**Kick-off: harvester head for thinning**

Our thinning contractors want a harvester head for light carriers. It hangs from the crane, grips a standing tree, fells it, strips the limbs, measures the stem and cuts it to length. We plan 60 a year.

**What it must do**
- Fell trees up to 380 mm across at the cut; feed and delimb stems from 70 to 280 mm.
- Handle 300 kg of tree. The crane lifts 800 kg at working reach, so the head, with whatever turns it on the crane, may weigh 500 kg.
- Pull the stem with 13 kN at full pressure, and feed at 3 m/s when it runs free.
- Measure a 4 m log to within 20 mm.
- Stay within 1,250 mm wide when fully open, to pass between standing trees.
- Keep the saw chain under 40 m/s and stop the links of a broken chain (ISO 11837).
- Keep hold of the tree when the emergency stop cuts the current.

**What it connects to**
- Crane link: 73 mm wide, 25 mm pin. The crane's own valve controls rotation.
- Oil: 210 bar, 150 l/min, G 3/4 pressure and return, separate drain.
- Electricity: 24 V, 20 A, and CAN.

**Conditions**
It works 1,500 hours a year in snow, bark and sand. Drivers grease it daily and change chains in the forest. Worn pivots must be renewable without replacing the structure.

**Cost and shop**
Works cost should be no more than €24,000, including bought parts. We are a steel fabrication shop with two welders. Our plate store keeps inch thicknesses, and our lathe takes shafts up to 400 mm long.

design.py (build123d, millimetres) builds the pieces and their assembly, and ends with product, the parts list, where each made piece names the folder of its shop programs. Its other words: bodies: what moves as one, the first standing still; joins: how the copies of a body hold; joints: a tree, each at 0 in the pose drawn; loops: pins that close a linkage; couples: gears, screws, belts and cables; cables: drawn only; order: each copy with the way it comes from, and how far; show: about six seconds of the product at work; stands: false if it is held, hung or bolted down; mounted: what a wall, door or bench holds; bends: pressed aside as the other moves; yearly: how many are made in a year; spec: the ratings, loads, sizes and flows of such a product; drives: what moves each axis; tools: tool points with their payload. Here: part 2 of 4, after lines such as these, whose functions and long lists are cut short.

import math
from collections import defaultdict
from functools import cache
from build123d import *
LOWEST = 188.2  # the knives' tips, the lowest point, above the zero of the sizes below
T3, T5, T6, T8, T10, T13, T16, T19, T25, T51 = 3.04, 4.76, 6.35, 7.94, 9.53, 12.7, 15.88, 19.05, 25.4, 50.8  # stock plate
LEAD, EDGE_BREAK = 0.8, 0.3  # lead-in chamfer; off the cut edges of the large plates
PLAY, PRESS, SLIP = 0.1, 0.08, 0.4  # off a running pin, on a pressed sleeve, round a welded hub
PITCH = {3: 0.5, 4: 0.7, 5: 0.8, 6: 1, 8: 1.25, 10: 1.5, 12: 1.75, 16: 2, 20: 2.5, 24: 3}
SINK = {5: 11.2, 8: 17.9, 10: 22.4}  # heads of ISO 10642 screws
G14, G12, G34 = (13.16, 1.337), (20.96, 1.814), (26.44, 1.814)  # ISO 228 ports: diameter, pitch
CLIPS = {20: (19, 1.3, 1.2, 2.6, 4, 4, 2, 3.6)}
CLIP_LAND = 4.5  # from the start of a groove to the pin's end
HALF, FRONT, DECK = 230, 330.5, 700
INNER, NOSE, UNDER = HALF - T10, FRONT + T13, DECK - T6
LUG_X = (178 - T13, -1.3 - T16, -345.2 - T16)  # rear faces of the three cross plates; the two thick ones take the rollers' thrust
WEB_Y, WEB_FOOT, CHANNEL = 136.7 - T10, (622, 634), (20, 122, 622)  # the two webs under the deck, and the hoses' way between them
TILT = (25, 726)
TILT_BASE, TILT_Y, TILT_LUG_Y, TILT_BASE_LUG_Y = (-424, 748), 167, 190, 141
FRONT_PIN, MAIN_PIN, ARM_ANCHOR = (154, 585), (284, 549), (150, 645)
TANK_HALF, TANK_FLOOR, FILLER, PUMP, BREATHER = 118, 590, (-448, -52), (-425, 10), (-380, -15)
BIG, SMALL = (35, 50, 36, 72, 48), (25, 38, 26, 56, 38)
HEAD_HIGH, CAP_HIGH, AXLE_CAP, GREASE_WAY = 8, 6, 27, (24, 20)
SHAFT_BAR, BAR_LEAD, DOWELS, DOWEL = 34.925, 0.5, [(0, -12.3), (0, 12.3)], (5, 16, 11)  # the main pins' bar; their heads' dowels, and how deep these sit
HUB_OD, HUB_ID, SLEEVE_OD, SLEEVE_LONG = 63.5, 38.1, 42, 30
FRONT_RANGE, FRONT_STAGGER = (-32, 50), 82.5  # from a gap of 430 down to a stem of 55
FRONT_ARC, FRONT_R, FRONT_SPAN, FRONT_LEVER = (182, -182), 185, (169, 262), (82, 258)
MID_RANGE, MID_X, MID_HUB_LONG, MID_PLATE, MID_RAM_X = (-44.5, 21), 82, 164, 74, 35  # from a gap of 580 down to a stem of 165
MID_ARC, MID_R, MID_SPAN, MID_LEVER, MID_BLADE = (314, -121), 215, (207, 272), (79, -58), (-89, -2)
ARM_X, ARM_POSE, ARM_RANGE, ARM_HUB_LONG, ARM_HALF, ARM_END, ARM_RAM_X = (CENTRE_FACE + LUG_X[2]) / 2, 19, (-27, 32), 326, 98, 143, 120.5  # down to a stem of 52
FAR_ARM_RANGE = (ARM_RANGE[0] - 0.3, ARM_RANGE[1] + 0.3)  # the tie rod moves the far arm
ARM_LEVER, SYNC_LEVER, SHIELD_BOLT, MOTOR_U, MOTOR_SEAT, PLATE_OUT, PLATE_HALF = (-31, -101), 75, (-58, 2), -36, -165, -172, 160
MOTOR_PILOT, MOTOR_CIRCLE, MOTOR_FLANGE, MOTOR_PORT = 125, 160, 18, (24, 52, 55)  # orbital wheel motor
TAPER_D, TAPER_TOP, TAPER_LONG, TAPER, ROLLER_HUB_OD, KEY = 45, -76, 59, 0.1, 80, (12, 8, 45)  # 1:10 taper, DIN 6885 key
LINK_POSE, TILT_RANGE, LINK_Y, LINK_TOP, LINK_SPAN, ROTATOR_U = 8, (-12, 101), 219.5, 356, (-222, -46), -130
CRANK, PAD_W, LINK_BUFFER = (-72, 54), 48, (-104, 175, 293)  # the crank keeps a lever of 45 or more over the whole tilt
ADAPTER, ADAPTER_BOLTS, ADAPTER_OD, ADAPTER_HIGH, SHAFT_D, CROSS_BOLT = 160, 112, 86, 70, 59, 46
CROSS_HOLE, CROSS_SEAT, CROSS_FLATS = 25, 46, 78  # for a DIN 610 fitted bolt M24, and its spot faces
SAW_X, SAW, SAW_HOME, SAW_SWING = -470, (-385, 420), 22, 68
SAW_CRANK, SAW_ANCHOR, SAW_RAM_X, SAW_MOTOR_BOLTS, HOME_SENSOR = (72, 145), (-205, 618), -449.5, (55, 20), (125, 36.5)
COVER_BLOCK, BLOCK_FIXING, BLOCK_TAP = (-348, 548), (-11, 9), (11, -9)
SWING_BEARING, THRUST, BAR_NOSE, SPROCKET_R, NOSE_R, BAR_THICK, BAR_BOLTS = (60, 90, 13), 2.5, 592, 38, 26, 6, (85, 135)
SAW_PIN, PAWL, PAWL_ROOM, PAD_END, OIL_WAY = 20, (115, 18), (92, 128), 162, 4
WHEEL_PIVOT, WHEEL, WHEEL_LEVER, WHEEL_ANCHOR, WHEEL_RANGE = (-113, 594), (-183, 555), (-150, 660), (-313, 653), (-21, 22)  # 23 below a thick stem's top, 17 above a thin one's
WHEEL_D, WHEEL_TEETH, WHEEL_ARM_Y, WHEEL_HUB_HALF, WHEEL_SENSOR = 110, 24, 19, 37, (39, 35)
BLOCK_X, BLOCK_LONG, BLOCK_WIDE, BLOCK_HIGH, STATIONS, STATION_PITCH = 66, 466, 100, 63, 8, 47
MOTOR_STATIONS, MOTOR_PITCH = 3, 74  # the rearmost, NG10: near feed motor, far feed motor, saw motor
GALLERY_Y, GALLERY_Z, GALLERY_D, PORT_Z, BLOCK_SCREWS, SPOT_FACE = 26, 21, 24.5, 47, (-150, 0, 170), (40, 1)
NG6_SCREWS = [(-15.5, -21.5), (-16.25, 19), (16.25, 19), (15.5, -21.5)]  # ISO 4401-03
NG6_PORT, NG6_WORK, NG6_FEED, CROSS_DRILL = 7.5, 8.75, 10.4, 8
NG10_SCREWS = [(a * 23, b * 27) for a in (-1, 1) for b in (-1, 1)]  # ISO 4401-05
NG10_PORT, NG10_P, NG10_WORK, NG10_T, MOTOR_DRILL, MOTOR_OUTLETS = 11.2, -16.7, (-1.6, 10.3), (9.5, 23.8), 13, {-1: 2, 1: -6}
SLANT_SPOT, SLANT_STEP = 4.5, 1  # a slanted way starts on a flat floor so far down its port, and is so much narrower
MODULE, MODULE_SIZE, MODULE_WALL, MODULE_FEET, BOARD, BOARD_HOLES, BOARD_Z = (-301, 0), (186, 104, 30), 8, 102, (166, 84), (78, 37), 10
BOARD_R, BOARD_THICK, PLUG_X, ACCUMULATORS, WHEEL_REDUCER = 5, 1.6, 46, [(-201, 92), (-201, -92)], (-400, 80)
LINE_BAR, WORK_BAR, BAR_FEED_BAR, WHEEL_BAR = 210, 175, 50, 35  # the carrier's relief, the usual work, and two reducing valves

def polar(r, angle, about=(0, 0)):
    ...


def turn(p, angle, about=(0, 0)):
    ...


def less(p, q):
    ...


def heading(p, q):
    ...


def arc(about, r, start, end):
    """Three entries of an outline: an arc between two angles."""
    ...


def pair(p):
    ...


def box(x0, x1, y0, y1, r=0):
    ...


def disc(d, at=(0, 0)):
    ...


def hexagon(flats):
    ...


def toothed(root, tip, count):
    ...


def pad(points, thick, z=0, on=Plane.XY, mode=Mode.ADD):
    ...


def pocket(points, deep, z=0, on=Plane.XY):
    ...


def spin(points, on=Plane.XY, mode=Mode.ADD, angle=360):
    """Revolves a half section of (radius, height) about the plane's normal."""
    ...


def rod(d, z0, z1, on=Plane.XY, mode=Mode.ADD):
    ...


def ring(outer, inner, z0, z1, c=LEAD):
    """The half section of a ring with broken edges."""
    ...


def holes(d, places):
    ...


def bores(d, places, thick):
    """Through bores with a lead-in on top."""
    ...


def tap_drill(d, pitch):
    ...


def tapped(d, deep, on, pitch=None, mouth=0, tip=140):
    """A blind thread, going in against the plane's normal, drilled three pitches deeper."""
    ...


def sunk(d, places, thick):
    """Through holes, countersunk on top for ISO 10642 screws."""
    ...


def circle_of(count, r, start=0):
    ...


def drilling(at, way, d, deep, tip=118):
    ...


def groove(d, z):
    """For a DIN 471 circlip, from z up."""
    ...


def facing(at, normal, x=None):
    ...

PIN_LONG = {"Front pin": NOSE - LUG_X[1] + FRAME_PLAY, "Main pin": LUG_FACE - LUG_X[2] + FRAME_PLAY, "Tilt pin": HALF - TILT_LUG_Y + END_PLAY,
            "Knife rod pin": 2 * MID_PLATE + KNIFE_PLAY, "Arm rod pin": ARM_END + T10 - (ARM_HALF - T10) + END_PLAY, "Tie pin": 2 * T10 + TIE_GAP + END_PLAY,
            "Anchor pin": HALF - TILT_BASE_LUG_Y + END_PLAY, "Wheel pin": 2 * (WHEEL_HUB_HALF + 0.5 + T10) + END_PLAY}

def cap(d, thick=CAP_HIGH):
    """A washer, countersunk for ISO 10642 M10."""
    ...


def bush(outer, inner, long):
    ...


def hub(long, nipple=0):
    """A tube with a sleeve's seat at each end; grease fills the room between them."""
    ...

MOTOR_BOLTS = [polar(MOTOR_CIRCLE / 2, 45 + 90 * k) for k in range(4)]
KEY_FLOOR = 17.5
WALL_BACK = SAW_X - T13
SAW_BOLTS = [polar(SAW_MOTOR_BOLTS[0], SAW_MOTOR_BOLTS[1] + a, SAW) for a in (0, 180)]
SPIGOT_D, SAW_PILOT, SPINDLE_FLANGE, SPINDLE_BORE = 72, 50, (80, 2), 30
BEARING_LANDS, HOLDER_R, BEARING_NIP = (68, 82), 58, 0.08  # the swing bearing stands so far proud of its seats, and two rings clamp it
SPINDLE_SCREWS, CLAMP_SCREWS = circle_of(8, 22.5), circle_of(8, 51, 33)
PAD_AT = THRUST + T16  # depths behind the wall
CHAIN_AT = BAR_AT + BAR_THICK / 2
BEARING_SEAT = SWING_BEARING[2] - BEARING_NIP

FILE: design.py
@cache
def make_cover_block():
    with BuildPart() as p:
        pad(box(-25, 25, -24, 24, 8), T51)
        sunk(10, [(-BLOCK_FIXING[0], BLOCK_FIXING[1])], T51)
        tapped(10, 18, Plane((-BLOCK_TAP[0], BLOCK_TAP[1], T51)), tip=118)
    return p.part


POST_D = 22


def post(long):
    r = POST_D / 2
    with BuildPart() as p:
        spin([(0, 0), (r, 0), (r, long - LEAD), (r - LEAD, long), (0, long)])
        tapped(10, 18, Plane.XY.offset(long))
    return p.part


@cache
def make_cover_post():  # the chain catcher
    return post(T51)


@cache
def make_guard_post():
    return post(T51 - T25)


@cache
def make_saw_spindle():
    r, land, a, bore, (flange, high) = SWING_BEARING[0] / 2, BEARING_LANDS[0] / 2, SPIGOT_D / 2, SPINDLE_BORE / 2, SPINDLE_FLANGE
    with BuildPart() as p:
        spin([(SAW_PILOT / 2, -T13), (a - LEAD, -T13), (a, LEAD - T13), (a, 0), (flange / 2, 0), (flange / 2, high), (land, high), (land, PAD_AT - BEARING_SEAT),
              (r, PAD_AT - BEARING_SEAT), (r, PAD_AT - LEAD), (r - LEAD, PAD_AT), (bore, PAD_AT), (bore, -1), (SAW_PILOT / 2, -1)])
        for q in SPINDLE_SCREWS:
            tapped(5, 13.5, Plane((*q, PAD_AT)), tip=118)
    return p.part


def clamp_ring(outer, inner, screws):
    with BuildPart() as p:
        pad(disc(outer), T8)
        holes(inner, [(0, 0)])
        sunk(5, screws, T8)
    return p.part


@cache
def make_spindle_cap():
    return clamp_ring(BEARING_LANDS[0], SPINDLE_BORE, SPINDLE_SCREWS)


@cache
def make_bearing_clamp():
    return clamp_ring(2 * HOLDER_R, BEARING_LANDS[1], [(-x, y) for x, y in CLAMP_SCREWS])


# Chain oil comes in through the crank pin, passes the bearing in a short hose, and goes up through the pad into the bar's groove.
HOLDER_CRANK, OIL_OUT, OIL_IN, HOLDER_NIPPLE = polar(SAW_CRANK[0], SAW_CRANK[1] - SAW_HOME), 15, 135, 280.5
on_crank = lambda x, y=0: turn((x, y), OIL_OUT, HOLDER_CRANK)
on_inlet = lambda x, y=-18: turn((x, y), OIL_IN, polar(HOLDER_R, 35))
OIL_PORTS, OIL_HOLE = [(on_crank(20), OIL_OUT), (on_inlet(0), OIL_IN)], on_inlet(-27)


@cache
def make_bar_holder():
    with BuildPart() as p:
        pad([*arc((0, 0), HOLDER_R, 165, 292), (PAD_END, -28, 8), (PAD_END, 34, 8), (100, 36, 10), (*on_inlet(0, -30), 3), *arc((0, 0), HOLDER_R, 35, 105),
             on_crank(20, -8), on_crank(20, 9), *arc(HOLDER_CRANK, 18, 80, 190)], T16)
        seat, land = SWING_BEARING[1] / 2, BEARING_LANDS[1] / 2
        spin([(0, 0), (seat + LEAD, 0), (seat, LEAD), (seat, BEARING_SEAT), (land, BEARING_SEAT), (land, T16), (0, T16)], mode=Mode.SUBTRACT)
        bores(SAW_PIN, [HOLDER_CRANK], T16)
        holes(11, [(x, 0) for x in BAR_BOLTS])
        holes(5, CLAMP_SCREWS)
        rod(8, seat - 2, HOLDER_R + 1, facing((0, 0, SWING_BEARING[2] / 2), polar(1, HOLDER_NIPPLE)), Mode.SUBTRACT)
        outlet, inlet = (facing((*at, T16 / 2), polar(1, angle)) for at, angle in OIL_PORTS)
        rod(8, -12, 0, outlet, Mode.SUBTRACT)
        tapped(8, 10, inlet, 1, tip=118)
        drilling(inlet.origin, -inlet.z_dir, OIL_WAY, 27)
        drilling((*OIL_HOLE, 0), (0, 0, 1), OIL_WAY + 2, T16 / 2 + 2)
    return p.part


CRANK_PIN_GROOVE = SAW_RAM_X + 7.7 - (WALL_BACK - PAD_AT)
CRANK_PIN_LONG = CRANK_PIN_GROOVE + CLIP_LAND


@cache
def make_saw_crank_pin():
    r, end = (SAW_PIN - PLAY) / 2, CRANK_PIN_LONG
    with BuildPart() as p:
        spin([(0, 0), (r - LEAD, 0), (r, LEAD), (r, end - LEAD), (r - LEAD, end), (0, end)])
        groove(SAW_PIN, CRANK_PIN_GROOVE)
        rod(8, end - 11, end, mode=Mode.SUBTRACT)
        drilling((0, 0, end), (0, 0, -1), tap_drill(8, 1), end - T16 / 2 + 2)
        drilling((r, 0, T16 / 2), (-1, 0, 0), OIL_WAY, r)
    return p.part


PAD_START, TENSION_HOLE = BAR_BOLTS[0] - 25, 6.6


@cache
def make_bar_pad():  # the tension screw draws the pawl along its notch
    a, b = PAWL_ROOM
    with BuildPart() as p:
        pad([(PAD_START, -22, 6), (PAD_END, -22, 6), (PAD_END, 28), (b, 28), (b, 10), (a, 10), (a, 34), (PAD_START, 34, 6)], T13)
        holes(OIL_WAY + 2, [OIL_HOLE])
        holes(10, [(x, 0) for x in BAR_BOLTS])
        rod(TENSION_HOLE, b, PAD_END, facing((0, PAWL[1], T13 / 2), (1, 0, 0)), Mode.SUBTRACT)
    return p.part


@cache
def make_bar_clamp():
    with BuildPart() as p:
        pad(box(PAD_START, PAD_END, -22, 22, 6), T5)
        holes(11, [(x, 0) for x in BAR_BOLTS])
    return p.part


# ---------------------------------------------------------------- measuring wheel
WHEEL_AT, WHEEL_PULL = less(WHEEL, WHEEL_PIVOT), less(WHEEL_LEVER, WHEEL_PIVOT)
WHEEL_HUB_OD, WHEEL_BUSH, BUSH_PRESS, WHEEL_NIPPLE, BEARING, BEARING_PRESS = 38, (28, 25), 0.05, 275, (20, 47, 20.6), 0.035
WHEEL_LAND, WHEEL_SEAT, MAGNET, MAGNET_SCREWS = 41, BEARING[2] - 0.1, (88, 4), circle_of(3, 29.5, 90)  # the bearing lies between a shoulder and the magnet ring
BEARING_Y = T25 / 2 - WHEEL_SEAT + BEARING[2] / 2


@cache
def make_wheel_arm():
    r = (WHEEL_HUB_OD + SLIP) / 2
    with BuildPart() as p:
        pad([*arc(WHEEL_AT, 18, 130, 300), polar(r + 7, 290), *arc((0, 0), r, 290, 110), polar(r + 9, 100), *arc(WHEEL_PULL, 15, 30, 205), (-32, 6, 12)], T13)
        bores(BEARING[0], [WHEEL_AT], T13)
        holes(12, [WHEEL_PULL, polar(*WHEEL_SENSOR, WHEEL_AT)])
    return p.part


@cache
def make_wheel_hub():
    with BuildPart() as p:
        add(bush(WHEEL_HUB_OD, WHEEL_BUSH[0], 2 * WHEEL_HUB_HALF))
        rod(8, 0, WHEEL_HUB_OD, facing((0, 0, WHEEL_HUB_HALF), (1, 0, 0)), Mode.SUBTRACT)
    return p.part


AXLE_SHOULDER = BEARING_Y - WHEEL_ARM_Y


@cache
def make_wheel_axle():
    r, half, back = BEARING[0] / 2, BEARING[2] / 2, AXLE_SHOULDER - T13
    with BuildPart() as p:
        spin([(0, back), (r - LEAD, back), (r - PLAY / 2, back + LEAD), (r - PLAY / 2, AXLE_SHOULDER), (13, AXLE_SHOULDER), (13, -half), (r + 0.005, -half),
              (r + 0.005, half - 0.2 - LEAD), (r - LEAD, half - 0.2), (0, half - 0.2)])
        tapped(10, 18, Plane.XY.offset(half - 0.2))
    return p.part


@cache
def make_measuring_wheel():
    seat = (BEARING[1] - BEARING_PRESS) / 2
    with BuildPart() as p:
        pad(toothed(WHEEL_D - 14, WHEEL_D, WHEEL_TEETH), T25)
        spin([(0, 0), (WHEEL_LAND / 2, 0), (WHEEL_LAND / 2, T25 - WHEEL_SEAT), (seat, T25 - WHEEL_SEAT), (seat, T25 - LEAD), (seat + LEAD, T25), (0, T25)], mode=Mode.SUBTRACT)
        for q in MAGNET_SCREWS:
            tapped(5, 10, Plane((*q, T25)))
    return p.part


# ---------------------------------------------------------------- valve block and control module
STATION_X = [5 - BLOCK_LONG / 2 + MOTOR_PITCH * min(k + 0.5, MOTOR_STATIONS) + STATION_PITCH * max(k + 0.5 - MOTOR_STATIONS, 0) for k in range(STATIONS)]
DOWN = (0, 0, -1)


def outlet(k, s):
    """The mouth of a station's work port on the near or far face."""
    return STATION_X[k] + MOTOR_OUTLETS[s] * (k < MOTOR_STATIONS), s * BLOCK_WIDE / 2, PORT_Z


def slanted_ports(s):
    """Mouth, direction, diameter and depth of each port that slants down to the near (pressure) or the far (return) gallery."""
    slant = Vector(0, s * GALLERY_Y, GALLERY_Z - BLOCK_HIGH)
    for k, x in enumerate(STATION_X):
        if k >= MOTOR_STATIONS:
            yield (x - s * NG6_FEED, 0, BLOCK_HIGH), tuple(slant.normalized()), NG6_PORT, slant.length
        elif s < 0:
            yield (x + NG10_P, 0, BLOCK_HIGH), tuple(slant.normalized()), NG10_PORT, slant.length


def block_drillings():
    """Mouth, direction, diameter and depth of each oil way that goes square into a face."""
    for k, x in enumerate(STATION_X):
        motor = k < MOTOR_STATIONS
        d, (a, b), cross = (NG10_PORT, NG10_WORK, MOTOR_DRILL) if motor else (NG6_PORT, (0, NG6_WORK), CROSS_DRILL)
        for s in (-1, 1):
            if motor and s > 0:
                yield (x + NG10_T[0], NG10_T[1], BLOCK_HIGH), DOWN, d, BLOCK_HIGH - GALLERY_Z
            yield (x + a, s * b, BLOCK_HIGH), DOWN, d, BLOCK_HIGH - PORT_Z + 5
            yield outlet(k, s), (0, -s, 0), cross, BLOCK_WIDE / 2 - b


def block_threads():
    """Mouth, direction, diameter, pitch and depth of each thread."""
    for k, x in enumerate(STATION_X):
        d, screws, port = (6, NG10_SCREWS, G12) if k < MOTOR_STATIONS else (5, NG6_SCREWS, G14)
        yield from (((x + a, b, BLOCK_HIGH), DOWN, d, PITCH[d], 2 * d) for a, b in screws)
        yield from ((outlet(k, s), (0, -s, 0), *port, 13) for s in (-1, 1))
    yield from (((a * GALLERY_END, b * GALLERY_Y, GALLERY_Z), (-a, 0, 0), *G34, 15) for a in (-1, 1) for b in (-1, 1))
    yield from (((x, 0, 0), (0, 0, 1), 10, PITCH[10], 16) for x in BLOCK_SCREWS)


GALLERY_END = BLOCK_LONG / 2 - SPOT_FACE[1]


@cache
def make_valve_block():  # its ports seal on milled sides and on spot faces, ISO 1179-1
    with BuildPart() as p:
        pad(box(-BLOCK_LONG / 2, BLOCK_LONG / 2, -BLOCK_WIDE / 2, BLOCK_WIDE / 2), BLOCK_HIGH)
        for y in (-GALLERY_Y, GALLERY_Y):
            rod(GALLERY_D, -GALLERY_END, GALLERY_END, facing((0, y, GALLERY_Z), (1, 0, 0), DOWN), Mode.SUBTRACT)
        for a, y in corners((1, GALLERY_Y)):
            rod(SPOT_FACE[0], GALLERY_END, BLOCK_LONG / 2, facing((0, y, GALLERY_Z), (a, 0, 0)), Mode.SUBTRACT)
        for at, way, d, deep in block_drillings():
            drilling(at, way, d, deep, 140)
        for at, way, d, deep in (*slanted_ports(-1), *slanted_ports(1)):
            rod(d, -d, SLANT_SPOT, facing(at, way), Mode.SUBTRACT)  # spot face, square to the drill
            drilling(at, way, d - SLANT_STEP, deep, 140)
        for at, way, d, pitch, deep in block_threads():
            tapped(d, deep, facing(at, -Vector(way)), pitch, tip=140 if -1 in (way[2], way[1], -way[1]) else 118)
    return p.part


def corners(half):
    return [(a * half[0], b * half[1]) for a in (-1, 1) for b in (-1, 1)]


LID_HOLES = corners((MODULE_SIZE[0] / 2 - 6, MODULE_SIZE[1] / 2 - 6)) + [(0, s * (MODULE_SIZE[1] / 2 - MODULE_WALL / 2)) for s in (-1, 1)]
MODULE_RIM = box(-MODULE_SIZE[0] / 2, MODULE_SIZE[0] / 2, -MODULE_SIZE[1] / 2, MODULE_SIZE[1] / 2, 6)
ROOM = MODULE_SIZE[0] / 2 - MODULE_WALL, MODULE_SIZE[1] / 2 - MODULE_WALL
MODULE_LEDGE = BOARD_HOLES[0] - 6
MODULE_ROOM, MODULE_WELL = box(-ROOM[0], ROOM[0], -ROOM[1], ROOM[1], 8), box(-MODULE_LEDGE, MODULE_LEDGE, -ROOM[1], ROOM[1], 8)
MODULE_FLOOR, MODULE_FOOT, FOOT_HOLE = 4, 6, 6.6
PLUG, PLUG_EARS, PLUG_PITCH, PLUG_HOLE = (40, 27, 50), pair((26, 0)), 4, 1.75  # AMPSEAL header, 23 ways in three rows
PLUG_PINS = [(PLUG_PITCH * (k - (count - 1) / 2), PLUG_PITCH * (1 - row)) for row, count in enumerate((8, 7, 8)) for k in range(count)]
PLUG_SCREWS = [(x + a, b) for x in (-PLUG_X, PLUG_X) for a, b in PLUG_EARS]
GASKET, LID_SPACER = 3, (6.5, 4.3, 2)  # the spacers stop the lid with the foam squeezed by a third


def plug_body(x=0, play=0):
    return box(x - PLUG[0] / 2 - play, x + PLUG[0] / 2 + play, -PLUG[1] / 2 - play, PLUG[1] / 2 + play, 4)


@cache
def make_module_box():
    with BuildPart() as p:
        pad(box(-MODULE_FEET - 9, MODULE_FEET + 9, -MODULE_SIZE[1] / 2, MODULE_SIZE[1] / 2, 6), MODULE_FOOT)
        pad(MODULE_RIM, MODULE_SIZE[2])
        pocket(MODULE_ROOM, MODULE_SIZE[2], BOARD_Z)
        pocket(MODULE_WELL, BOARD_Z, MODULE_FLOOR)
        holes(FOOT_HOLE, pair((MODULE_FEET, 0)))
        for q in LID_HOLES:
            tapped(4, 9, Plane((*q, MODULE_SIZE[2])))
        for q in corners(BOARD_HOLES):
            tapped(3, 5.5, Plane((*q, BOARD_Z)))
    return p.part


@cache
def make_module_gasket():  # one sheet seals the rim and the plugs' flanges
    with BuildPart() as p:
        pad(MODULE_RIM, GASKET)
        for x in (-PLUG_X, PLUG_X):
            pocket(plug_body(x), GASKET)
        holes(LID_SPACER[0], LID_HOLES + PLUG_SCREWS)
    return p.part


@cache
def make_module_lid():
    with BuildPart() as p:
        pad(MODULE_RIM, T6)
        for x in (-PLUG_X, PLUG_X):
            pocket(plug_body(x, 0.3), T6)
        holes(4.5, LID_HOLES + PLUG_SCREWS)
    return p.part


@cache
def make_module_board():
    with BuildPart() as p:
        pad(box(-BOARD[0] / 2, BOARD[0] / 2, -BOARD[1] / 2, BOARD[1] / 2, BOARD_R), BOARD_THICK)
        holes(3.2, corners(BOARD_HOLES))
        holes(PLUG_HOLE, [(x + a, b) for x in (-PLUG_X, PLUG_X) for a, b in PLUG_PINS])
    return p.part


# ---------------------------------------------------------------- bought parts
def shank(d, long, z=0):
    spin([(0, z), (d / 2, z), (d / 2, z - long + 0.6), (d / 2 - 0.6, z - long), (0, z - long)])


def nut_body(flats, z0, z1):
    pad(hexagon(flats), z1 - z0, z0)
    r, c = flats / 2, flats * 0.06
    spin([(r, z1), (r * 1.2, z1 - c), (r * 1.2, z1)], mode=Mode.SUBTRACT)


@cache
def make_hex_bolt(d, long):
    flats, high = {6: (10, 4), 10: (16, 6.4), 12: (18, 7.5), 16: (24, 10)}[d]
    with BuildPart() as p:
        nut_body(flats, 0, high)
        shank(d, long)
    return p.part


@cache
def make_cap_screw(d, long):
    head, key = {3: (5.5, 2.5), 4: (7, 3), 5: (8.5, 4), 6: (10, 5), 10: (16, 8), 12: (18, 10)}[d]
    with BuildPart() as p:
        spin([(0, 0), (head / 2, 0), (head / 2, 0.9 * d), (head / 2 - 0.1 * d, d), (0, d)])
        pocket(hexagon(key), d, d / 2)
        shank(d, long)
    return p.part


@cache
def make_flush_screw(d, long):  # ISO 10642
    r, head, key = d / 2, SINK[d] / 2, {5: 3, 8: 5, 10: 6}[d]
    with BuildPart() as p:
        spin([(0, 0), (head, 0), (r, r - head), (r, 0.1 * d - long), (0.8 * r, -long), (0, -long)])
        pocket(hexagon(key), 0.44 * d, -0.44 * d)
    return p.part


FITTED_BOLT = (72, 110)  # DIN 610 M24: its ground shank, its length


@cache
def make_fitted_bolt():
    plain, long = FITTED_BOLT
    with BuildPart() as p:
        nut_body(36, 0, 15)
        rod(CROSS_HOLE, -plain, 0)
        shank(24, long)
    return p.part


SHOULDER = {20: (16, 22, 30, 14, 10), 16: (12, 18, 24, 11, 8)}  # ISO 7379: thread, its length, head, its height, key


@cache
def make_shoulder_screw(d, long):
    thread, deep, head, high, key = SHOULDER[d]
    with BuildPart() as p:
        spin([(0, 0), (d / 2 - 0.025, 0), (d / 2 - 0.025, long), (head / 2, long), (head / 2, long + high - 1), (head / 2 - 1, long + high), (0, long + high)])
        pocket(hexagon(key), high, long + high / 2)
        shank(thread, deep)
    return p.part


@cache
def make_nut(d, flats, high, collar=0):
    with BuildPart() as p:
        nut_body(flats, 0, high)
        if collar:
            spin([(0, high), (0.47 * flats, high), (0.4 * flats, high + collar), (0, high + collar)])
        holes(d, [(0, 0)])
    return p.part


@cache
def make_washer(outer, inner, thick):
    with BuildPart() as p:
        spin(box(inner / 2, outer / 2, 0, thick))
    return p.part


@cache
def make_dowel():
    with BuildPart() as p:
        shank(*DOWEL[:2], DOWEL[1])
    return p.part


CASTLE, SPLIT_PIN = (24, 33, 42), 6.3  # DIN 935 M30: the slots' floor, its height, its crown
SPLIT_PIN_Z = CASTLE[0] + 4


@cache
def make_castle_nut():
    floor, high, crown = CASTLE
    with BuildPart() as p:
        nut_body(46, 0, floor)
        rod(crown, floor, high)
        for k in range(3):
            pocket([turn(q, 60 * k) for q in box(-crown, crown, -3.5, 3.5)], high, floor)
        holes(30, [(0, 0)])
    return p.part


SPLIT_WIRE, SPLIT_EYE, SPLIT_LEGS, SPLIT_GRIP, SPLIT_OPEN = 5.8, (11.5, 12.6), (54, 50), 38, 60  # ISO 1234: over both legs, the eye, the legs, their straight length, their bend


@cache
def make_split_pin():
    """Half-round wire. The eye's foot is at z = 0; the legs are opened along x."""
    d, gap, angle = SPLIT_WIRE, 0.06, math.radians(SPLIT_OPEN)
    r, high = (SPLIT_EYE[0] - d) / 2 + gap, SPLIT_EYE[1] - SPLIT_EYE[0] / 2
    foot = (high**2 + gap**2 - r**2) / (2 * (r - gap))
    x, z = (foot + gap) * r / (foot + r), foot * high / (foot + r)
    with BuildPart() as p:
        for s, long in zip((1, -1), SPLIT_LEGS):
            with BuildSketch() as wire:
                Circle(d / 2)
                with Locations((s * (gap - d), 0)):
                    Rectangle(2 * d, 2 * d, mode=Mode.SUBTRACT)
            knee = s * (gap + d - d * math.cos(angle)), -SPLIT_GRIP - d * math.sin(angle)
            with BuildLine(Plane.XZ) as leg:
                Line((s * gap, 0), (s * gap, -SPLIT_GRIP))
                TangentArc((s * gap, -SPLIT_GRIP), knee, tangent=(0, -1))
                Line(knee, polar(long - SPLIT_GRIP - d * angle, s * SPLIT_OPEN - 90, knee))
            sweep(wire.sketch, path=leg.line)
        with BuildLine(Plane.XZ) as eye:
            neck = TangentArc((-gap, 0), (-x, z), tangent=(0, 1))
            loop = TangentArc((-x, z), (x, z), tangent=neck % 1)
            TangentArc((x, z), (gap, 0), tangent=loop % 1)
        sweep(wire.sketch, path=eye.line)
    return p.part


@cache
def make_key():
    with BuildPart() as p:
        pad(box(0, KEY[1], -KEY[0] / 2 + 0.02, KEY[0] / 2 - 0.02), KEY[2])
    return p.part


@cache
def make_circlip(d):
    floor, _, thick, back, lug, wide, hole, gap = CLIPS[d]
    inner, off = floor / 2, (gap + wide) / 2
    down = math.sqrt((inner + lug - hole) ** 2 - off**2)
    with BuildPart() as p:
        with BuildSketch() as flat:
            with Locations((0, 0.2 * back)):
                Circle(inner + 0.8 * back)  # off centre: the ring thins towards its lugs
            with Locations(*pair((off, -0.6 * inner))):
                Rectangle(wide, inner + lug, align=(Align.CENTER, Align.MAX))
            Circle(inner + lug, mode=Mode.INTERSECT)
            Circle(inner, mode=Mode.SUBTRACT)
            Rectangle(gap, inner + 2 * lug, align=(Align.CENTER, Align.MAX), mode=Mode.SUBTRACT)
            fillet(flat.vertices(), 0.15 * back)
        extrude(amount=thick)
        holes(hole, pair((off, -down)))
    return p.part


GREASE_NIPPLE_D = 8  # thread, major diameter
GREASE_NIPPLE_DEEP = 5.5  # length of the thread
GREASE_NIPPLE_AF = 9  # hexagon, across flats
GREASE_NIPPLE_BODY = 3  # height of the hexagon
GREASE_NIPPLE_ANGLE = 0  # the head's lean from the thread's axis
GREASE_NIPPLE_Z = 3  # height at which the head's axis leaves the thread's
GREASE_NIPPLE_OUT = 0  # along the head's axis to its foot
GREASE_NIPPLE_HEAD = 6.5  # diameter of the head's bead, which the coupler grips


def make_grease_nipple_nipple():
    lean = math.radians(GREASE_NIPPLE_ANGLE)
    along = (math.sin(lean), 0, math.cos(lean))
    with BuildPart() as nipple:
        Cylinder(GREASE_NIPPLE_D / 2, GREASE_NIPPLE_DEEP, align=(Align.CENTER, Align.CENTER, Align.MAX))
        chamfer(nipple.edges().group_by(Axis.Z)[0], 0.6)
        with BuildSketch():
            RegularPolygon(GREASE_NIPPLE_AF / 2, 6, major_radius=False, rotation=30)  # a flat faces +x
        extrude(amount=GREASE_NIPPLE_BODY)
        with BuildSketch(Plane(origin=(0, 0, GREASE_NIPPLE_Z), x_dir=(along[2], 0, -along[0]), z_dir=(0, -1, 0))):  # half the head
            f = GREASE_NIPPLE_OUT
            Polygon((0, 0), (3, 0), (3, f), (2.45, f + 1.4), (2.45, f + 2.8), (GREASE_NIPPLE_HEAD / 2, f + 3.8), (GREASE_NIPPLE_HEAD / 2, f + 4.9), (1.6, f + 7.5), (0, f + 7.5), align=None)
        revolve(axis=Axis((0, 0, GREASE_NIPPLE_Z), along))
        with Locations(Plane(origin=(0, 0, GREASE_NIPPLE_Z), x_dir=(along[2], 0, -along[0]), z_dir=along).offset(GREASE_NIPPLE_OUT + 7.5)):
            Cylinder(1, 1, mode=Mode.SUBTRACT)
            with Locations((0, 0, -0.9)):
                Sphere(0.9)  # the ball that closes it
        with Locations((0, 0, -GREASE_NIPPLE_DEEP)):
            Cylinder(1.25, GREASE_NIPPLE_DEEP + GREASE_NIPPLE_Z, align=(Align.CENTER, Align.CENTER, Align.MIN), mode=Mode.SUBTRACT)
    return nipple.part


@cache
def make_tilt_buffer():
    with BuildPart() as p:
        spin([(0, 0), (31, 0), (31, 24), ("via", 27, 47), (14, 63), ("via", 7.5, 66), (0, 67)])
        shank(10, 26)
    return p.part


@cache
def make_link_buffer():
    with BuildPart() as p:
        spin([(0, 0), (20, 0), (20, 28), (19, 28), (19, 30), (4, 30), (4, 22), (0, 22)])
        shank(8, 23)
    return p.part


def reaches(anchor, pivot, lever, swing):
    """The shortest and the longest that a cylinder gets while its lever swings."""
    spans = [math.dist(anchor, turn(lever, a, pivot)) for a in swing]
    return min(spans), max(spans)


NEAR_FRONT, NEAR_MAIN = pair(FRONT_PIN)[0], pair(MAIN_PIN)[0]
# bore, rod, tube, barrel length, base eye (pin, outside, width, offset), rod eye, side of the ports, shortest and longest
RAMS = {
    **{name: (40, 22, 50, 195, (35, 60, 69, s * 7.5), "Crank", (0, 1, 0), reaches(FRONT_PIN, NEAR_FRONT, polar(*FRONT_LEVER), FRONT_RANGE)) for name, s in (("Front", 1), ("Far front", -1))},
    "Middle": (40, 25, 50, 210, (35, 60, 138.5, -22.25), "Knife", (0, 1, 0), reaches(FRONT_PIN, NEAR_MAIN, MID_LEVER, MID_RANGE)),
    "Arm": (50, 30, 60, 300, (25, 52, 61, -11.3), "Arm", (0, 1, 0), reaches(ARM_ANCHOR, NEAR_MAIN, turn(ARM_LEVER, ARM_POSE), FAR_ARM_RANGE)),
    "Tilt": (40, 25, 50, 318, (25, 48, 32, 0), "Tilt", (0, 1, 0), reaches(TILT_BASE, TILT, CRANK, [-LINK_POSE - a for a in TILT_RANGE])),
    "Saw": (32, 18, 40, 170, (SAW_PIN, 36, 28, 5), "Saw", (0, 1, 0), reaches(SAW_ANCHOR, SAW, polar(*SAW_CRANK), (0, -SAW_SWING))),
    "Wheel": (25, 12, 32, 108, (16, 30, 15, 0), "Wheel", (0, 0, 1), reaches(WHEEL_ANCHOR, WHEEL_PIVOT, WHEEL_PULL, [-a for a in WHEEL_RANGE])),
}
# pin, outside, width, thread, reach
EYES = {"Crank": (SMALL[0], 48, 24, 16, 44), "Tilt": (BIG[0], 66, 32, 16, 48), "Knife": (SMALL[0], 52, 50, 20, 50), "Arm": (SMALL[0], 52, 44, 20, 50),
        "Saw": (SAW_PIN, 36, 15, 10, 32), "Wheel": (16, 30, 15, 10, 30)}
# Every eye has a grease nipple, at this angle from the way that the rod goes out.
BASE_NIPPLE, EYE_NIPPLE = {"Front": 200, "Far front": 200, "Middle": 200, "Arm": 235, "Tilt": 95, "Saw": 250, "Wheel": 255}, {"Crank": -20, "Tilt": 80, "Knife": -20, "Arm": -10, "Saw": 0, "Wheel": -70}
SPARE, PORT_BOSS = 0.5, 18  # from each end of a range to the piston's own stop; height of a port
GLAND, STOP_TUBE = 0.6, 4  # a gland's length, in bores; the wall of the tube that stops the piston against it
ALONG_X = facing((0, 0, 0), (1, 0, 0))


def ram_ports(kind):
    """Where the two ports stand on a barrel: the piston's side, then the rod's."""
    bore, _, tube, long, base, _, side, _ = RAMS[kind]
    return [Vector(x, 0, 0) + Vector(side) * (tube / 2 + PORT_BOSS) for x in (base[1] / 2 + 32 * bore / 40, long - 0.8 * bore)]


@cache
def make_barrel(kind):
    bore, d, tube, long, (pin_d, eye, wide, offset), _, side, _ = RAMS[kind]
    neck, start, gland = min(wide / 2 - abs(offset), tube / 2) - 1, eye / 2 + 3, long - GLAND * bore
    with BuildPart() as p:
        spin(ring(eye, pin_d, offset - wide / 2, offset + wide / 2))
        spin([(0, pin_d / 2 + 2), (neck, pin_d / 2 + 2), (neck, start), (tube / 2, start + 4), (tube / 2, long - 3), (tube / 2 - 3, long), (0, long)], ALONG_X)
        for port in ram_ports(kind):
            rod(22, 0, tube / 2 + PORT_BOSS, facing((port.X, 0, 0), side))
        spin([(0, start + 7), (bore / 2, start + 7), (bore / 2, gland), (d / 2 + 0.05, gland), (d / 2 + 0.05, long), (0, long)], ALONG_X, Mode.SUBTRACT)
        if kind == "Tilt":
            for port in ram_ports(kind):
                rod(G14[0], -12, 0, facing(port, side), Mode.SUBTRACT)
        rod(8, 0, eye, facing((0, 0, 0), polar(1, BASE_NIPPLE[kind])), Mode.SUBTRACT)
    return p.part


@cache
def make_piston_rod(kind):
    """Its origin is the centre of its eye."""
    bore, d, _, barrel, base, eye, _, (short, long) = RAMS[kind]
    thread, reach = EYES[eye][3:]
    back, stop = base[1] / 2 + 10 + SPARE - short, barrel - GLAND * bore - SPARE - long
    with BuildPart() as p:
        spin([(0, back), (bore / 2 - 0.05, back), (bore / 2 - 0.05, back + bore / 2), (d / 2, back + bore / 2), (d / 2, -reach), (thread / 2, -reach), (thread / 2, thread - reach), (0, thread - reach)], ALONG_X)
        rod(d + 2 * STOP_TUBE, back, stop, ALONG_X)
    return p.part


@cache
def make_rod_eye(kind):
    pin_d, eye, wide, thread, reach = EYES[kind]
    with BuildPart() as p:
        spin(ring(eye, pin_d, -wide / 2, wide / 2))
        rod(min(wide - 1, thread + 14), -reach, -pin_d / 2 - 1, ALONG_X)
        rod(thread, -reach, thread + 1 - reach, ALONG_X, Mode.SUBTRACT)
        rod(8, 0, eye, facing((0, 0, 0), polar(1, EYE_NIPPLE[kind])), Mode.SUBTRACT)
    return p.part


ROTATOR_FOOT, ROTATOR_PORTS = 108, [(-150, s * 22, 226) for s in (-1, 1)]  # from the end of its shaft


@cache
def make_rotator_case():
    z = ROTATOR_FOOT
    with BuildPart() as p:
        spin([(SHAFT_D / 2 + 0.1, z), (58, z), (76, z + 14), (82, z + 38), (99, z + 38), (102, z + 41), (102, z + 61), (99, z + 64), (84, z + 64), (84, z + 112),
              (99, z + 112), (102, z + 115), (102, z + 142), (96, z + 148), (70, z + 154), (62, z + 190), (0, z + 190), (0, z + 112), (55.1, z + 112), (55.1, z + 63), (SHAFT_D / 2 + 0.1, z + 63)])
        for k in range(10):
            on = Plane((*polar(88, 36 * k + 18), 0))
            rod(22, z + 64, z + 112, on)
            pad([polar(8, 60 * j, polar(89, 36 * k + 18)) for j in range(6)], 6, z + 32)
        pad([(-90, -46), (-172, -46, 10), (-172, 46, 10), (-90, 46)], 24, ROTATOR_PORTS[0][2])  # hose bracket
        pad(box(-122, -80, -30, 30, 6), 66, z + 52)
        for s in (-1, 1):  # ears for the crane's link, 73 apart
            on = facing((0, s * 47.5 + 11, 0), (0, -1, 0), (1, 0, 0))
            pad([(-56, z + 148), (56, z + 148), *arc((0, z + 245), 38, 10, 170)], 22, on=on)
            pocket(disc(25, (0, z + 245)), 22, on=on)
    return p.part


@cache
def make_rotator_shaft():
    z, r = ROTATOR_FOOT, SHAFT_D / 2 - PLAY / 2
    with BuildPart() as p:
        spin([(0, 0), (r - 2, 0), (r, 2), (r, z + 63.1), (55, z + 63.1), (55, z + 111.9), (0, z + 111.9)])
        rod(CROSS_HOLE, -40, 40, facing((0, 0, CROSS_BOLT - 4), (1, 0, 0)), Mode.SUBTRACT)
        for s in (-1, 1):  # the capped ports for a grapple
            on = facing((0, 0, z - 20), polar(1, 40 + 90 * (1 + s)))
            pad(hexagon(22), 24, 24, on)
            rod(18, 48, 62, on)
    return p.part


MOTOR_HIGH, DRAIN_Z = 132, 104

@cache
def make_feed_motor_case():
    """The flange's top is at z = 0; the ports face -y."""
    r = MOTOR_PILOT / 2 - PLAY / 2
    with BuildPart() as p:
        pad(box(-70, 70, -70, 70, 14), MOTOR_FLANGE, -MOTOR_FLANGE)
        spin([(0, -62), (44, -62), (50, -56), (50, -MOTOR_FLANGE), (r, -MOTOR_FLANGE), (r, T13 + 2), (r - 1.5, T13 + 4), (r - 1.5, 78), (r - 4, 78), (r - 4, 82), (r - 1.5, 82),
              (r - 1.5, MOTOR_HIGH - 10), (r - 9, MOTOR_HIGH), (0, MOTOR_HIGH)])
        for k in range(4):
            pocket([turn(q, 90 * k) for q in box(-70, 70, -80, -MOTOR_PORT[1])], MOTOR_HIGH, T13 + 18)
        holes(13.5, MOTOR_BOLTS)
        spin([(0, -62), (TAPER_D / 2 + 0.1, -62), (TAPER_D / 2 + 0.1, 20), (40.1, 20), (40.1, 76), (0, 76)], mode=Mode.SUBTRACT)
        for s in (-1, 1):
            rod(G12[0], -13, 0, facing((s * MOTOR_PORT[0], -MOTOR_PORT[1], MOTOR_PORT[2]), (0, -1, 0)), Mode.SUBTRACT)
        rod(G14[0], -13, 0, facing((0, -MOTOR_PORT[1], DRAIN_Z), (0, -1, 0)), Mode.SUBTRACT)
    return p.part


HUB_FOOT = TAPER_TOP - TAPER_LONG
KEY_Z = HUB_FOOT + 7


@cache
def make_feed_motor_shaft():
    r, end = TAPER_D / 2, HUB_FOOT + 2
    with BuildPart() as p:
        spin([(0, HUB_FOOT - 52), (13, HUB_FOOT - 52), (15, HUB_FOOT - 50), (15, end), (r - TAPER * (TAPER_LONG - 2) / 2, end), (r, TAPER_TOP), (r, 20.1), (40, 20.1), (40, 75.9), (0, 75.9)])
        pocket(box(KEY_FLOOR, r + 1, -KEY[0] / 2, KEY[0] / 2), KEY[2], KEY_Z)
        rod(SPLIT_PIN, -r, r, facing((0, 0, HUB_FOOT - T8 - SPLIT_PIN_Z), (1, 0, 0)), Mode.SUBTRACT)
    return p.part


SAW_BARREL = facing((0, 0, 44), (math.sin(math.radians(35)), 0, math.cos(math.radians(35))), (0, 1, 0))
SAW_BARREL_LONG = 70
SAW_PORTS = [facing(SAW_BARREL.from_local_coords((39, s * 17, SAW_BARREL_LONG - 15)), (0, 1, 0)) for s in (-1, 1)]


@cache
def make_saw_motor_case():
    """The flange's face is at z = 0; its barrel leans toward +x."""
    r, a = SAW_MOTOR_BOLTS
    with BuildPart() as p:
        pad([*arc((0, 0), 42, a + 40, a + 140), *arc(polar(r, a + 180), 12, a + 130, a + 230), *arc((0, 0), 42, a + 220, a + 320), *arc(polar(r, a), 12, a - 50, a + 50)], 14)
        spin([(0, -8), (SAW_PILOT / 2 - 0.5, -8), (SAW_PILOT / 2 - PLAY / 2, -7), (SAW_PILOT / 2 - PLAY / 2, 1), (36, 1), (36, 44), ("via", 30, 58), (18, 66), (0, 66)])
        spin([(0, -6), (26, -6), (35, 6), (35, SAW_BARREL_LONG - 30), (0, SAW_BARREL_LONG - 30)], SAW_BARREL)
        pad(box(-39, 39, -37, 37, 10), 30, SAW_BARREL_LONG - 30, SAW_BARREL)
        holes(11, [less(q, SAW) for q in SAW_BOLTS])
        for port in SAW_PORTS:
            rod(G12[0], -13, 0, port, Mode.SUBTRACT)
        spin([(0, -8), (10.1, -8), (10.1, 10), (20.1, 10), (20.1, 34), (0, 34)], mode=Mode.SUBTRACT)
    return p.part


SPROCKET_AT, SPROCKET_WIDE = CHAIN_AT - 7, 14


@cache
def make_saw_motor_shaft():
    seat, end = -T13 - SPROCKET_AT, -T13 - SPROCKET_AT - SPROCKET_WIDE + 0.2
    with BuildPart() as p:
        spin([(0, end), (9, end), (9, seat), (13, seat), (13, -10), (10, -10), (10, 10.1), (20, 10.1), (20, 33.9), (0, 33.9)])
        pad(box(7, 11.5, -2.98, 2.98), seat - end, end)  # its key
        rod(10, end, end + 18, mode=Mode.SUBTRACT)
    return p.part


@cache
def make_saw_sprocket():
    with BuildPart() as p:
        rod(2 * SPROCKET_R, 0, SPROCKET_WIDE)
        for k in range(13):
            pocket([turn(q, 360 / 13 * k) for q in ((SPROCKET_R - 8, 0), (SPROCKET_R + 1, -5), (SPROCKET_R + 1, 5))], 3, SPROCKET_WIDE / 2 - 1.5)
        holes(18, [(0, 0)])
        pocket(box(0, 11.8, -3, 3), SPROCKET_WIDE)
    return p.part


CHAIN_LEAN = math.degrees(math.acos((SPROCKET_R - NOSE_R) / BAR_NOSE))


def chain_line(out):
    return [*arc((0, 0), SPROCKET_R + out, CHAIN_LEAN, 360 - CHAIN_LEAN), *arc((BAR_NOSE, 0), NOSE_R + out, -CHAIN_LEAN, CHAIN_LEAN)]


@cache
def make_saw_bar():
    with BuildPart() as p:
        pad(chain_line(-11), BAR_THICK)
        for z in (0, BAR_THICK - 2):  # the rails, with the groove between them
            pad(chain_line(-0.2), 2, z)
        pocket(box(OIL_HOLE[0] - 10, OIL_HOLE[0] + 10, OIL_HOLE[1] - 2.5, OIL_HOLE[1] + 2.5, 2), BAR_THICK, BAR_THICK / 2)  # oil hole
        pocket([(-50, -50), (20, -50), (48, -20), (48, 20), (20, 50), (-50, 50)], BAR_THICK)
        pocket(box(BAR_BOLTS[0] - 16, BAR_BOLTS[1] + 16, -5.5, 5.5, 5), BAR_THICK)  # slot, for tensioning the chain
        holes(6.5, [PAWL])
        spin(box(8, NOSE_R + 0.5, 1.9, BAR_THICK - 1.9), Plane((BAR_NOSE, 0, 0)), Mode.SUBTRACT)
    return p.part


@cache
def make_saw_chain():
    run, links = math.dist(*chain_line(0)[2:4]), 14
    with BuildPart() as p:
        pad(chain_line(7), 8)
        pocket(chain_line(0), 8)
        for s in (-1, 1):
            start, way = polar(SPROCKET_R + 7, s * CHAIN_LEAN), s * (CHAIN_LEAN - 90)
            for k in range(links):  # a cutter and its depth gauge, left and right in turn; the lower run cuts toward the sprocket
                tooth = [(-12, -1), (-12, 2), (0, 4.5), (-2, 0.5), (4, 0.5), (6, 3.5), (10, 2), (11, -1)]
                pad([turn(((k + 0.5) * run / links + s * a, s * b), way, start) for a, b in tooth], 4, 4 * (k % 2))
    return p.part


def swing_ring(seat, track, edges):
    with BuildPart() as p:
        spin(box(track, seat / 2, 0, SWING_BEARING[2]))
        chamfer(p.edges().filter_by(GeomType.CIRCLE).group_by(SortBy.RADIUS)[edges], 0.65)
    return p.part


@cache
def make_swing_outer_ring():
    return swing_ring(SWING_BEARING[1], 37.15, -1)


@cache
def make_swing_inner_ring():
    return swing_ring(SWING_BEARING[0], 37.05, 0)


@cache
def make_wheel_magnet():
    with BuildPart() as p:
        spin(box(WHEEL_LAND / 2, MAGNET[0] / 2, 0, MAGNET[1]))
        sunk(5, MAGNET_SCREWS, MAGNET[1])
    return p.part


@cache
def make_pawl():
    with BuildPart() as p:
        pad(box(-5, 5, -7.5, 7.5), T13 - 0.4, 0.2)
        rod(6, 0.5 - BAR_THICK, 0.2)
        rod(6, -5, 5, facing((0, 0, T13 / 2), (1, 0, 0)), Mode.SUBTRACT)
    return p.part


BOSS_STUD = 9  # of all that screws into a tank boss
VALVE_GRIP, VALVE_PLUG, SANDWICH, SANDWICH_REACH, NG10_GRIP, NG10_PLUG = 42, 72, 40, 92, 30, 104


@cache
def make_valve():
    with BuildPart() as p:
        pad(box(-22.5, 22.5, -33, 33, 3), VALVE_GRIP)
        for s in (-1, 1):
            spin([(0, 96), (12, 96), (12, 86), (20, 86), (22, 84), (22, 32), (0, 32)], facing((0, 0, 24), (0, s, 0)))
        pad(box(-10, 10, -50, 50, 3), VALVE_PLUG - 40, 40)
        holes(5.5, NG6_SCREWS)
    return p.part


@cache
def make_motor_valve(ends=(-1, 1)):
    with BuildPart() as p:
        pad(box(-35, 35, -46, 46, 3), 76)
        for s in ends:
            spin([(0, 129), (18, 129), (18, 118), (29, 118), (31, 116), (31, 45), (0, 45)], facing((0, 0, 38), (0, s, 0)))
        pad(box(-12, 12, -60, 60 if 1 in ends else 20, 3), NG10_PLUG - 66, 66)
        holes(6.6, NG10_SCREWS)
        for q in NG10_SCREWS:
            rod(11, NG10_GRIP, 76, Plane((*q, 0)), Mode.SUBTRACT)
    return p.part


@cache
def make_reducer(*cartridges):
    """A sandwich plate for ISO 4401-03, with a coil or a setting screw toward -y, and any second cartridge toward +y."""
    with BuildPart() as p:
        pad(box(-22.5, 22.5, -40, 40, 3), SANDWICH)
        for s, d in zip((-1, 1), cartridges):
            spin([(0, 40), (d / 2, 40), (d / 2, SANDWICH_REACH - 12), (7, SANDWICH_REACH - 12), (7, SANDWICH_REACH), (0, SANDWICH_REACH)], facing((0, 0, SANDWICH / 2), (0, s, 0)))
        holes(5.5, NG6_SCREWS)
    return p.part


@cache
def make_wheel_reducer():
    with BuildPart() as p:
        pad(box(-20, 20, -18, 18, 2), 55)
        nut_body(24, 55, 68)
        rod(16, 68, 95)
        shank(G12[0], BOSS_STUD)
    return p.part


BANJO_LONG, BULKHEAD_STUD = 78, 30
# thread, bore, across flats, the adapter's hexagon and its nipple
FITTINGS = {"Supply": (G34, 17, 32, 8, 16), "Motor": (G12, 12, 27, 8, 14), "Drain": (G14, 6, 19, 6, 10)}
ELBOWS = {"Supply": (28, 42, 62), "Motor": (20, 50, 122), "Drain": (12, 30, 50), "Bulkhead": (28, 26, 54)}  # hose, stand-off, length


@cache
def make_banjo(thread, body, long, stud=11):
    """A swivel fitting: hoses leave it sideways."""
    with BuildPart() as p:
        nut_body(body, 0, 9)
        rod(body, 9, long)
        shank(thread, stud)
        rod(0.6 * thread, -stud, long - 5, mode=Mode.SUBTRACT)
    return p.part


@cache
def make_port_adapter(kind):
    (d, _), bore, flats, high, nipple = FITTINGS[kind]
    with BuildPart() as p:
        nut_body(flats, 0, high)
        rod(d, high, high + nipple)
        shank(d, 11)
        rod(bore, -11, high + nipple, mode=Mode.SUBTRACT)
    return p.part


@cache
def make_elbow(kind):
    """A bent hose end, whose swivel nut goes onto a port adapter. Its origin is the port's; the crimped sleeve points along +x."""
    ((d, _), bore, flats, high, nipple), (hose, out, long) = FITTINGS[kind], ELBOWS[kind]
    end, on = high + nipple + 4, facing((0, 0, out), (1, 0, 0))
    with BuildPart() as p:
        nut_body(flats, high + 3, end)
        rod(d, 0, high + nipple, mode=Mode.SUBTRACT)
        rod(bore, 0, end, mode=Mode.SUBTRACT)
        with BuildSketch(Plane.XY.offset(end)) as tube:
            Circle(bore / 2 + 2)
            Circle(bore / 2, mode=Mode.SUBTRACT)
        revolve(tube.sketch, Axis((out - end, 0, end), (0, 1, 0)), 90)
        crimp = max(long - 2.4 * hose, out - end + 4)
        spin([(bore / 2, out - end), (bore / 2 + 2, out - end), (bore / 2 + 2, crimp), (hose / 2 + 2, crimp + 2), (hose / 2 + 2, long), (bore / 2, long)], on)
    return p.part


@cache
def make_bulkhead_elbow():
    (hose, out, long), ((d, _), bore, flats, *_) = ELBOWS["Bulkhead"], FITTINGS["Supply"]
    on = facing((0, 0, out), (1, 0, 0))
    with BuildPart() as p:
        nut_body(flats, 0, 8)
        shank(d, BULKHEAD_STUD)
        pad(box(-13, 13, -13, 13, 3), out + 5, 8)
        pad(hexagon(flats - 2), 14, 13, on)
        rod(hose + 4, 27, long, on)
        rod(bore, -BULKHEAD_STUD, out + bore / 2, mode=Mode.SUBTRACT)
        rod(bore - 1, 0, long, on, Mode.SUBTRACT)
    return p.part


UNION_LONG = 72


@cache
def make_union(thread):
    with BuildPart() as p:
        nut_body(round(thread + 6), 0, 8)
        nut_body(round(thread + 6), 14, 28)
        spin([(0, 0), (thread / 2, 0), (thread / 2, 36), (thread / 2 + 2, 38), (thread / 2 + 2, UNION_LONG), (0, UNION_LONG)])
        shank(thread, 11)
        rod(0.57 * thread, -11, UNION_LONG, mode=Mode.SUBTRACT)
    return p.part


@cache
def make_plug(thread, stud=11):
    with BuildPart() as p:
        rod(thread + 5, 0, 5)
        pocket(hexagon(thread / 2), 5, 1)
        shank(thread, stud)
    return p.part


@cache
def make_breather():
    with BuildPart() as p:
        nut_body(24, 0, 8)
        rod(14, 8, 40)
        rod(30, 40, 56)
        shank(G12[0], BOSS_STUD)
        rod(8, -BOSS_STUD, 50, mode=Mode.SUBTRACT)
    return p.part


@cache
def make_level_glass():
    with BuildPart() as p:
        nut_body(27, 0, 8)
        rod(16, 6, 8, mode=Mode.SUBTRACT)
        shank(G12[0], BOSS_STUD)
    return p.part


ACCUMULATOR_PORT = 14


@cache
def make_accumulator():
    with BuildPart() as p:
        spin([(0, 0), (20, 0), (20, 28), ("via", 35, 42), (41, 62), (41, 84), ("via", 33, 108), (10, 122), (10, 134), (0, 134)])
        spin([(0, 32), (16, 32), ("via", 31, 45), (36, 62), (36, 84), ("via", 29, 105), (0, 117)], mode=Mode.SUBTRACT)
        shank(12, 16)
    return p.part


@cache
def make_oil_pump():
    with BuildPart() as p:
        nut_body(36, 0, 30)
        rod(40, 30, 72)
        shank(G12[0], BOSS_STUD)
        rod(8, -BOSS_STUD, 20, mode=Mode.SUBTRACT)
    return p.part


NOZZLE_LONG, OIL_BANJO = 18, 17


@cache
def make_oil_union():
    with BuildPart() as p:
        nut_body(11, 0, 6)
        rod(7, 6, NOZZLE_LONG)
        shank(8, 9)
        rod(3, -9, NOZZLE_LONG, mode=Mode.SUBTRACT)
    return p.part


SOCKET_HIGH = 62


@cache
def make_tower_socket():
    with BuildPart() as p:
        pad(hexagon(25), 5)
        rod(23, 5, SOCKET_HIGH - 36)
        spin([(0, 14), (14, 14), (14, 34), (13, 36), (13, SOCKET_HIGH - 8), (8, SOCKET_HIGH), (0, SOCKET_HIGH)])  # the carrier's plug
        shank(20, 8)
    return p.part


SENSOR_LONG = 45


@cache
def make_proximity_sensor():
    with BuildPart() as p:
        rod(12, 0, SENSOR_LONG - 8)
        rod(9, SENSOR_LONG - 8, SENSOR_LONG)
    return p.part


MAGNET_X, READER_LONG = 243, 90


@cache
def make_angle_reader():
    with BuildPart() as p:
        spin([(5, 0), (20, 0), (20, READER_LONG - 2), (18, READER_LONG), (0, READER_LONG), (0, 16), (5, 16)])
    return p.part


PLUG_FLANGE = MODULE_SIZE[2] - BOARD_Z - BOARD_THICK  # level with the box's rim


@cache
def make_module_plug():
    with BuildPart() as p:
        pad(plug_body(), PLUG[2])
        pad(box(-33, 33, -18, 18, 6), 3, PLUG_FLANGE - 3)
        for q in PLUG_EARS:
            rod(10, -12, 0, Plane((*q, PLUG_FLANGE)))
            rod(4, -10, 0, Plane((*q, PLUG_FLANGE)), Mode.SUBTRACT)
    return p.part


# ---------------------------------------------------------------- where each copy goes, what it is joined to, and in which order
HEAD = Pos(0, 0, -LOWEST)
PLACES, WHERE, BODIES, JOINS, GROUPS = defaultdict(list), {}, defaultdict(list, crane=[]), [], []
JOINTS, LOOPS, DRIVES, BANJOS, VALVES, SANDWICHES = [], [], [], {}, {}, {}
X, Y, Z = Vector(1, 0, 0), Vector(0, 1, 0), Vector(0, 0, 1)


def across(x, at=(0, 0), angle=0):
    """A plate drawn in y and z, from x forward."""
    return Plane.YZ.offset(x).location * Pos(*at) * Rot(0, 0, angle)


def along(y, at=(0, 0), angle=0):
    """A plate drawn in x and z, from y toward the viewer."""
    return Plane.XZ.offset(-y).location * Pos(*at) * Rot(0, 0, angle)


def sides(side, inner, thick, at=(0, 0)):
    """The same, on the near (-1) or far (1) side, from a distance off the middle outward."""
    return along(-inner if side < 0 else inner + thick, at)


def spot(at, normal, x=None):
    return facing(at, normal, x).location


def shelf(side, y, z, thick):
    """A level plate that reaches outward from y, its underside at z."""
    return spot((0, side * y, z + thick * (side < 0)), Z * side, X)


def about(x, side):
    """The far side is the near one turned round an upright at x."""
    return Pos(x, 0, 0) * Rot(0, 0, 90 + 90 * side)


def point(place, p=(0, 0, 0)):
    return [round(v, 3) for v in (place * Pos(*p)).position]


def way_of(place, v=Z):
    return [round(c, 6) for c in (place * Pos(*v)).position - place.position]


class Bench:
    """The steps that build one sub-assembly, in a frame of its own."""

    def __init__(self, body, frame=Location()):
        self.body, self.frame, self.steps = body, HEAD * frame, []

    def way_in(self, way, travel, then):
        """A straight way in, or one with a move or a list of moves before it."""
        way, moves = Vector(way).normalized(), then if isinstance(then, list) else [then]
        return {"path": [list(way * travel), *(way_of(self.frame, Vector(move)) for move in moves)]} if then else {"from": list(way), "travel": travel}

    def in_place(self, how):
        """The last step has no way in."""
        self.steps[-1] = {"put": self.steps[-1]["put"], "in_place": how}

    def swung(self, at, axis, angle):
        """The last step ends with a turn."""
        self.steps[-1]["turn"] = {"at": point(self.frame, at), "axis": way_of(self.frame, axis), "angle": angle}

    def moved(self, body, frame):
        """Goes on with the same steps, in another frame."""
        other = Bench(body, frame)
        other.steps = self.steps
        return other

    def put(self, piece, at=Location(), way=None, travel=150, body=None, same=False, then=None, **joins):
        """One copy. It comes from `way`, or down its own axis; `same` adds it to the last step."""
        PLACES[piece].append(self.frame * at)
        name = f"{piece}-{len(PLACES[piece])}"
        WHERE[name] = self.frame * at
        BODIES[body or self.body].append(name)
        JOINS.extend([name, other, kind] for kind, others in joins.items() for other in ([others] if isinstance(others, str) else others))
        if same:
            self.steps[-1]["put"].append(name)
        else:
            self.steps.append({"put": [name], **self.way_in(way_of(self.frame * at) if way is None else way_of(self.frame, way), travel, then)})
        return name

    def add(self, name, bench, way, travel, then=None):
        GROUPS.append({"group": name, "steps": bench.steps})
        self.steps.append({"put": ["@" + name], **self.way_in(way_of(self.frame, way), travel, then)})

    def cap(self, piece, at, then=None):
        """A cap on the end of a pin, and its screw."""
        self.put(piece, at, travel=10, then=then)
        self.put("Cap screw", at * Pos(0, 0, CAP_HIGH), travel=22, then=then)

    def pin(self, piece, at, cap, then=None):
        self.put(piece, at, travel=PIN_LONG[piece] + 10, then=then)
        self.cap(cap, at * Pos(0, 0, -PIN_LONG[piece]) * Rot(180, 0, 0))

    def nipple(self, at, r, angle=0):
        self.put("Grease nipple", at * spot(polar(r, angle), polar(1, angle)), travel=10)

    def elbow(self, kind, at, then=None):
        """The adapter is screwed home first; the hose's swivel nut then holds its bent end at any angle."""
        self.put(kind + " adapter", at, travel=15, then=then)
        self.put(kind + " elbow", at, travel=FITTINGS[kind][4], then=then)

    def hinge(self, name, on, at, axis, swing=None, **more):
        JOINTS.append({"name": name, "type": "hinge", "on": on, "moves": name, "at": point(self.frame, at), "axis": way_of(self.frame, axis), **({"range": list(swing)} if swing else {}), **more})

    def eye(self, kind, piston_rod, body, way=X, travel=25):
        eye, rod_end = RAMS[kind][5], self.moved(body, HEAD.inverse() * WHERE[piston_rod])
        rod_end.put(eye + " eye", way=way, travel=travel)
        rod_end.nipple(Location(), EYES[eye][1] / 2, EYE_NIPPLE[eye])

    def ram(self, kind, name, base, end, axis, moved, way, travel, then=None, eye=True):
        """A cylinder from a pin of the frame to a pin of the body that it moves."""
        span = Vector(end) - Vector(base)
        at = spot(base, axis if Vector(axis).cross(span).Z > 0 else -Vector(axis), span)
        out, (short, long) = Pos(span.length, 0, 0), RAMS[kind][7]
        unit = Bench(name + " barrel", HEAD.inverse() * self.frame * at)
        parts = [unit.put(kind + " barrel"), unit.put(kind + " rod", out, body=name + " rod", same=True)]
        if eye:
            unit.eye(kind, parts[1], name + " rod")
        unit.nipple(Location(), RAMS[kind][4][1] / 2, BASE_NIPPLE[kind])
        if kind == "Tilt":
            unit.put("Tilt union", spot(ram_ports(kind)[0], Y), travel=15)
            unit.elbow("Drain", spot(ram_ports(kind)[1], Y, -X))
        self.add(name + " cylinder", unit, way, travel, then)
        self.hinge(name + " barrel", "frame", base, axis, (-25, 25))
        JOINTS.append({"name": name + " rod", "type": "slide", "on": name + " barrel", "moves": name + " rod", "at": point(self.frame, end), "axis": way_of(self.frame, span.normalized()),
                       "range": [round(short - span.length - SPARE, 1), round(long - span.length + SPARE, 1)]})
        LOOPS.append({"between": [name + " rod", moved], "at": point(self.frame, end), "axis": way_of(self.frame, axis)})
        return parts

    def sleeves(self, hub, at, long, nipple=0):
        for s in (-1, 1):
            self.put("Sleeve", at * Rot(90 + 90 * s, 0, 0) * Pos(0, 0, long / 2 - SLEEVE_LONG), travel=40, press=hub)
        self.nipple(at * Pos(0, 0, nipple), HUB_OD / 2)


def drive(joint, by, rated, speed):
    """Rated at the working pressure; the peak is where the relief opens."""
    DRIVES.append({"joint": joint, "by": by, "rated": rated, "peak": round(rated * LINE_BAR / WORK_BAR), "speed": speed})


def force(kind, bar=WORK_BAR, pulls=True):
    bore, d = RAMS[kind][:2]
    return math.pi / 4 * (bore**2 - d**2 * pulls) * bar / 10


def torque(kind, swing, bar=WORK_BAR):
    """N m of one cylinder. The lever changes along the stroke; this is the mean"""
    short, long = RAMS[kind][7]
    return round(force(kind, bar) * (long - short) / 1000 / math.radians(swing[1] - swing[0]), -1)


def tilt_lever(angle):
    """How far the tilt cylinders' line passes from the pivot."""
    slant = heading(TILT_BASE, turn(CRANK, -LINK_POSE - angle, TILT)) - heading(TILT_BASE, TILT)
    return math.dist(TILT_BASE, TILT) * abs(math.sin(math.radians(slant)))


SIDE = {-1: "near", 1: "far"}
main = Bench("frame")

# The frame is MAG welded in a jig; its pivots are then bored in line. Every screw without a locking nut goes in with thread locker.
weld = Bench("frame")
deck = weld.put("Deck", Pos(0, 0, UNDER))
weld.put("Dip tube", Pos(*PUMP, DECK), -Z, 20, weld=deck)
centre = weld.put("Centre plate", across(LUG_X[1]), -Z, 60, weld=deck)
webs = [weld.put("Frame web", sides(s, WEB_Y, T10), -Z, 90, weld=[deck, centre]) for s in SIDE]
lug = weld.put("Lug plate", across(LUG_X[0]), -Z, 90, weld=[deck, *webs])
rear = weld.put("Rear plate", across(LUG_X[2]), -Z, 60, weld=deck)
wall = weld.put("Saw wall", across(WALL_BACK), -Z, 60, weld=deck)
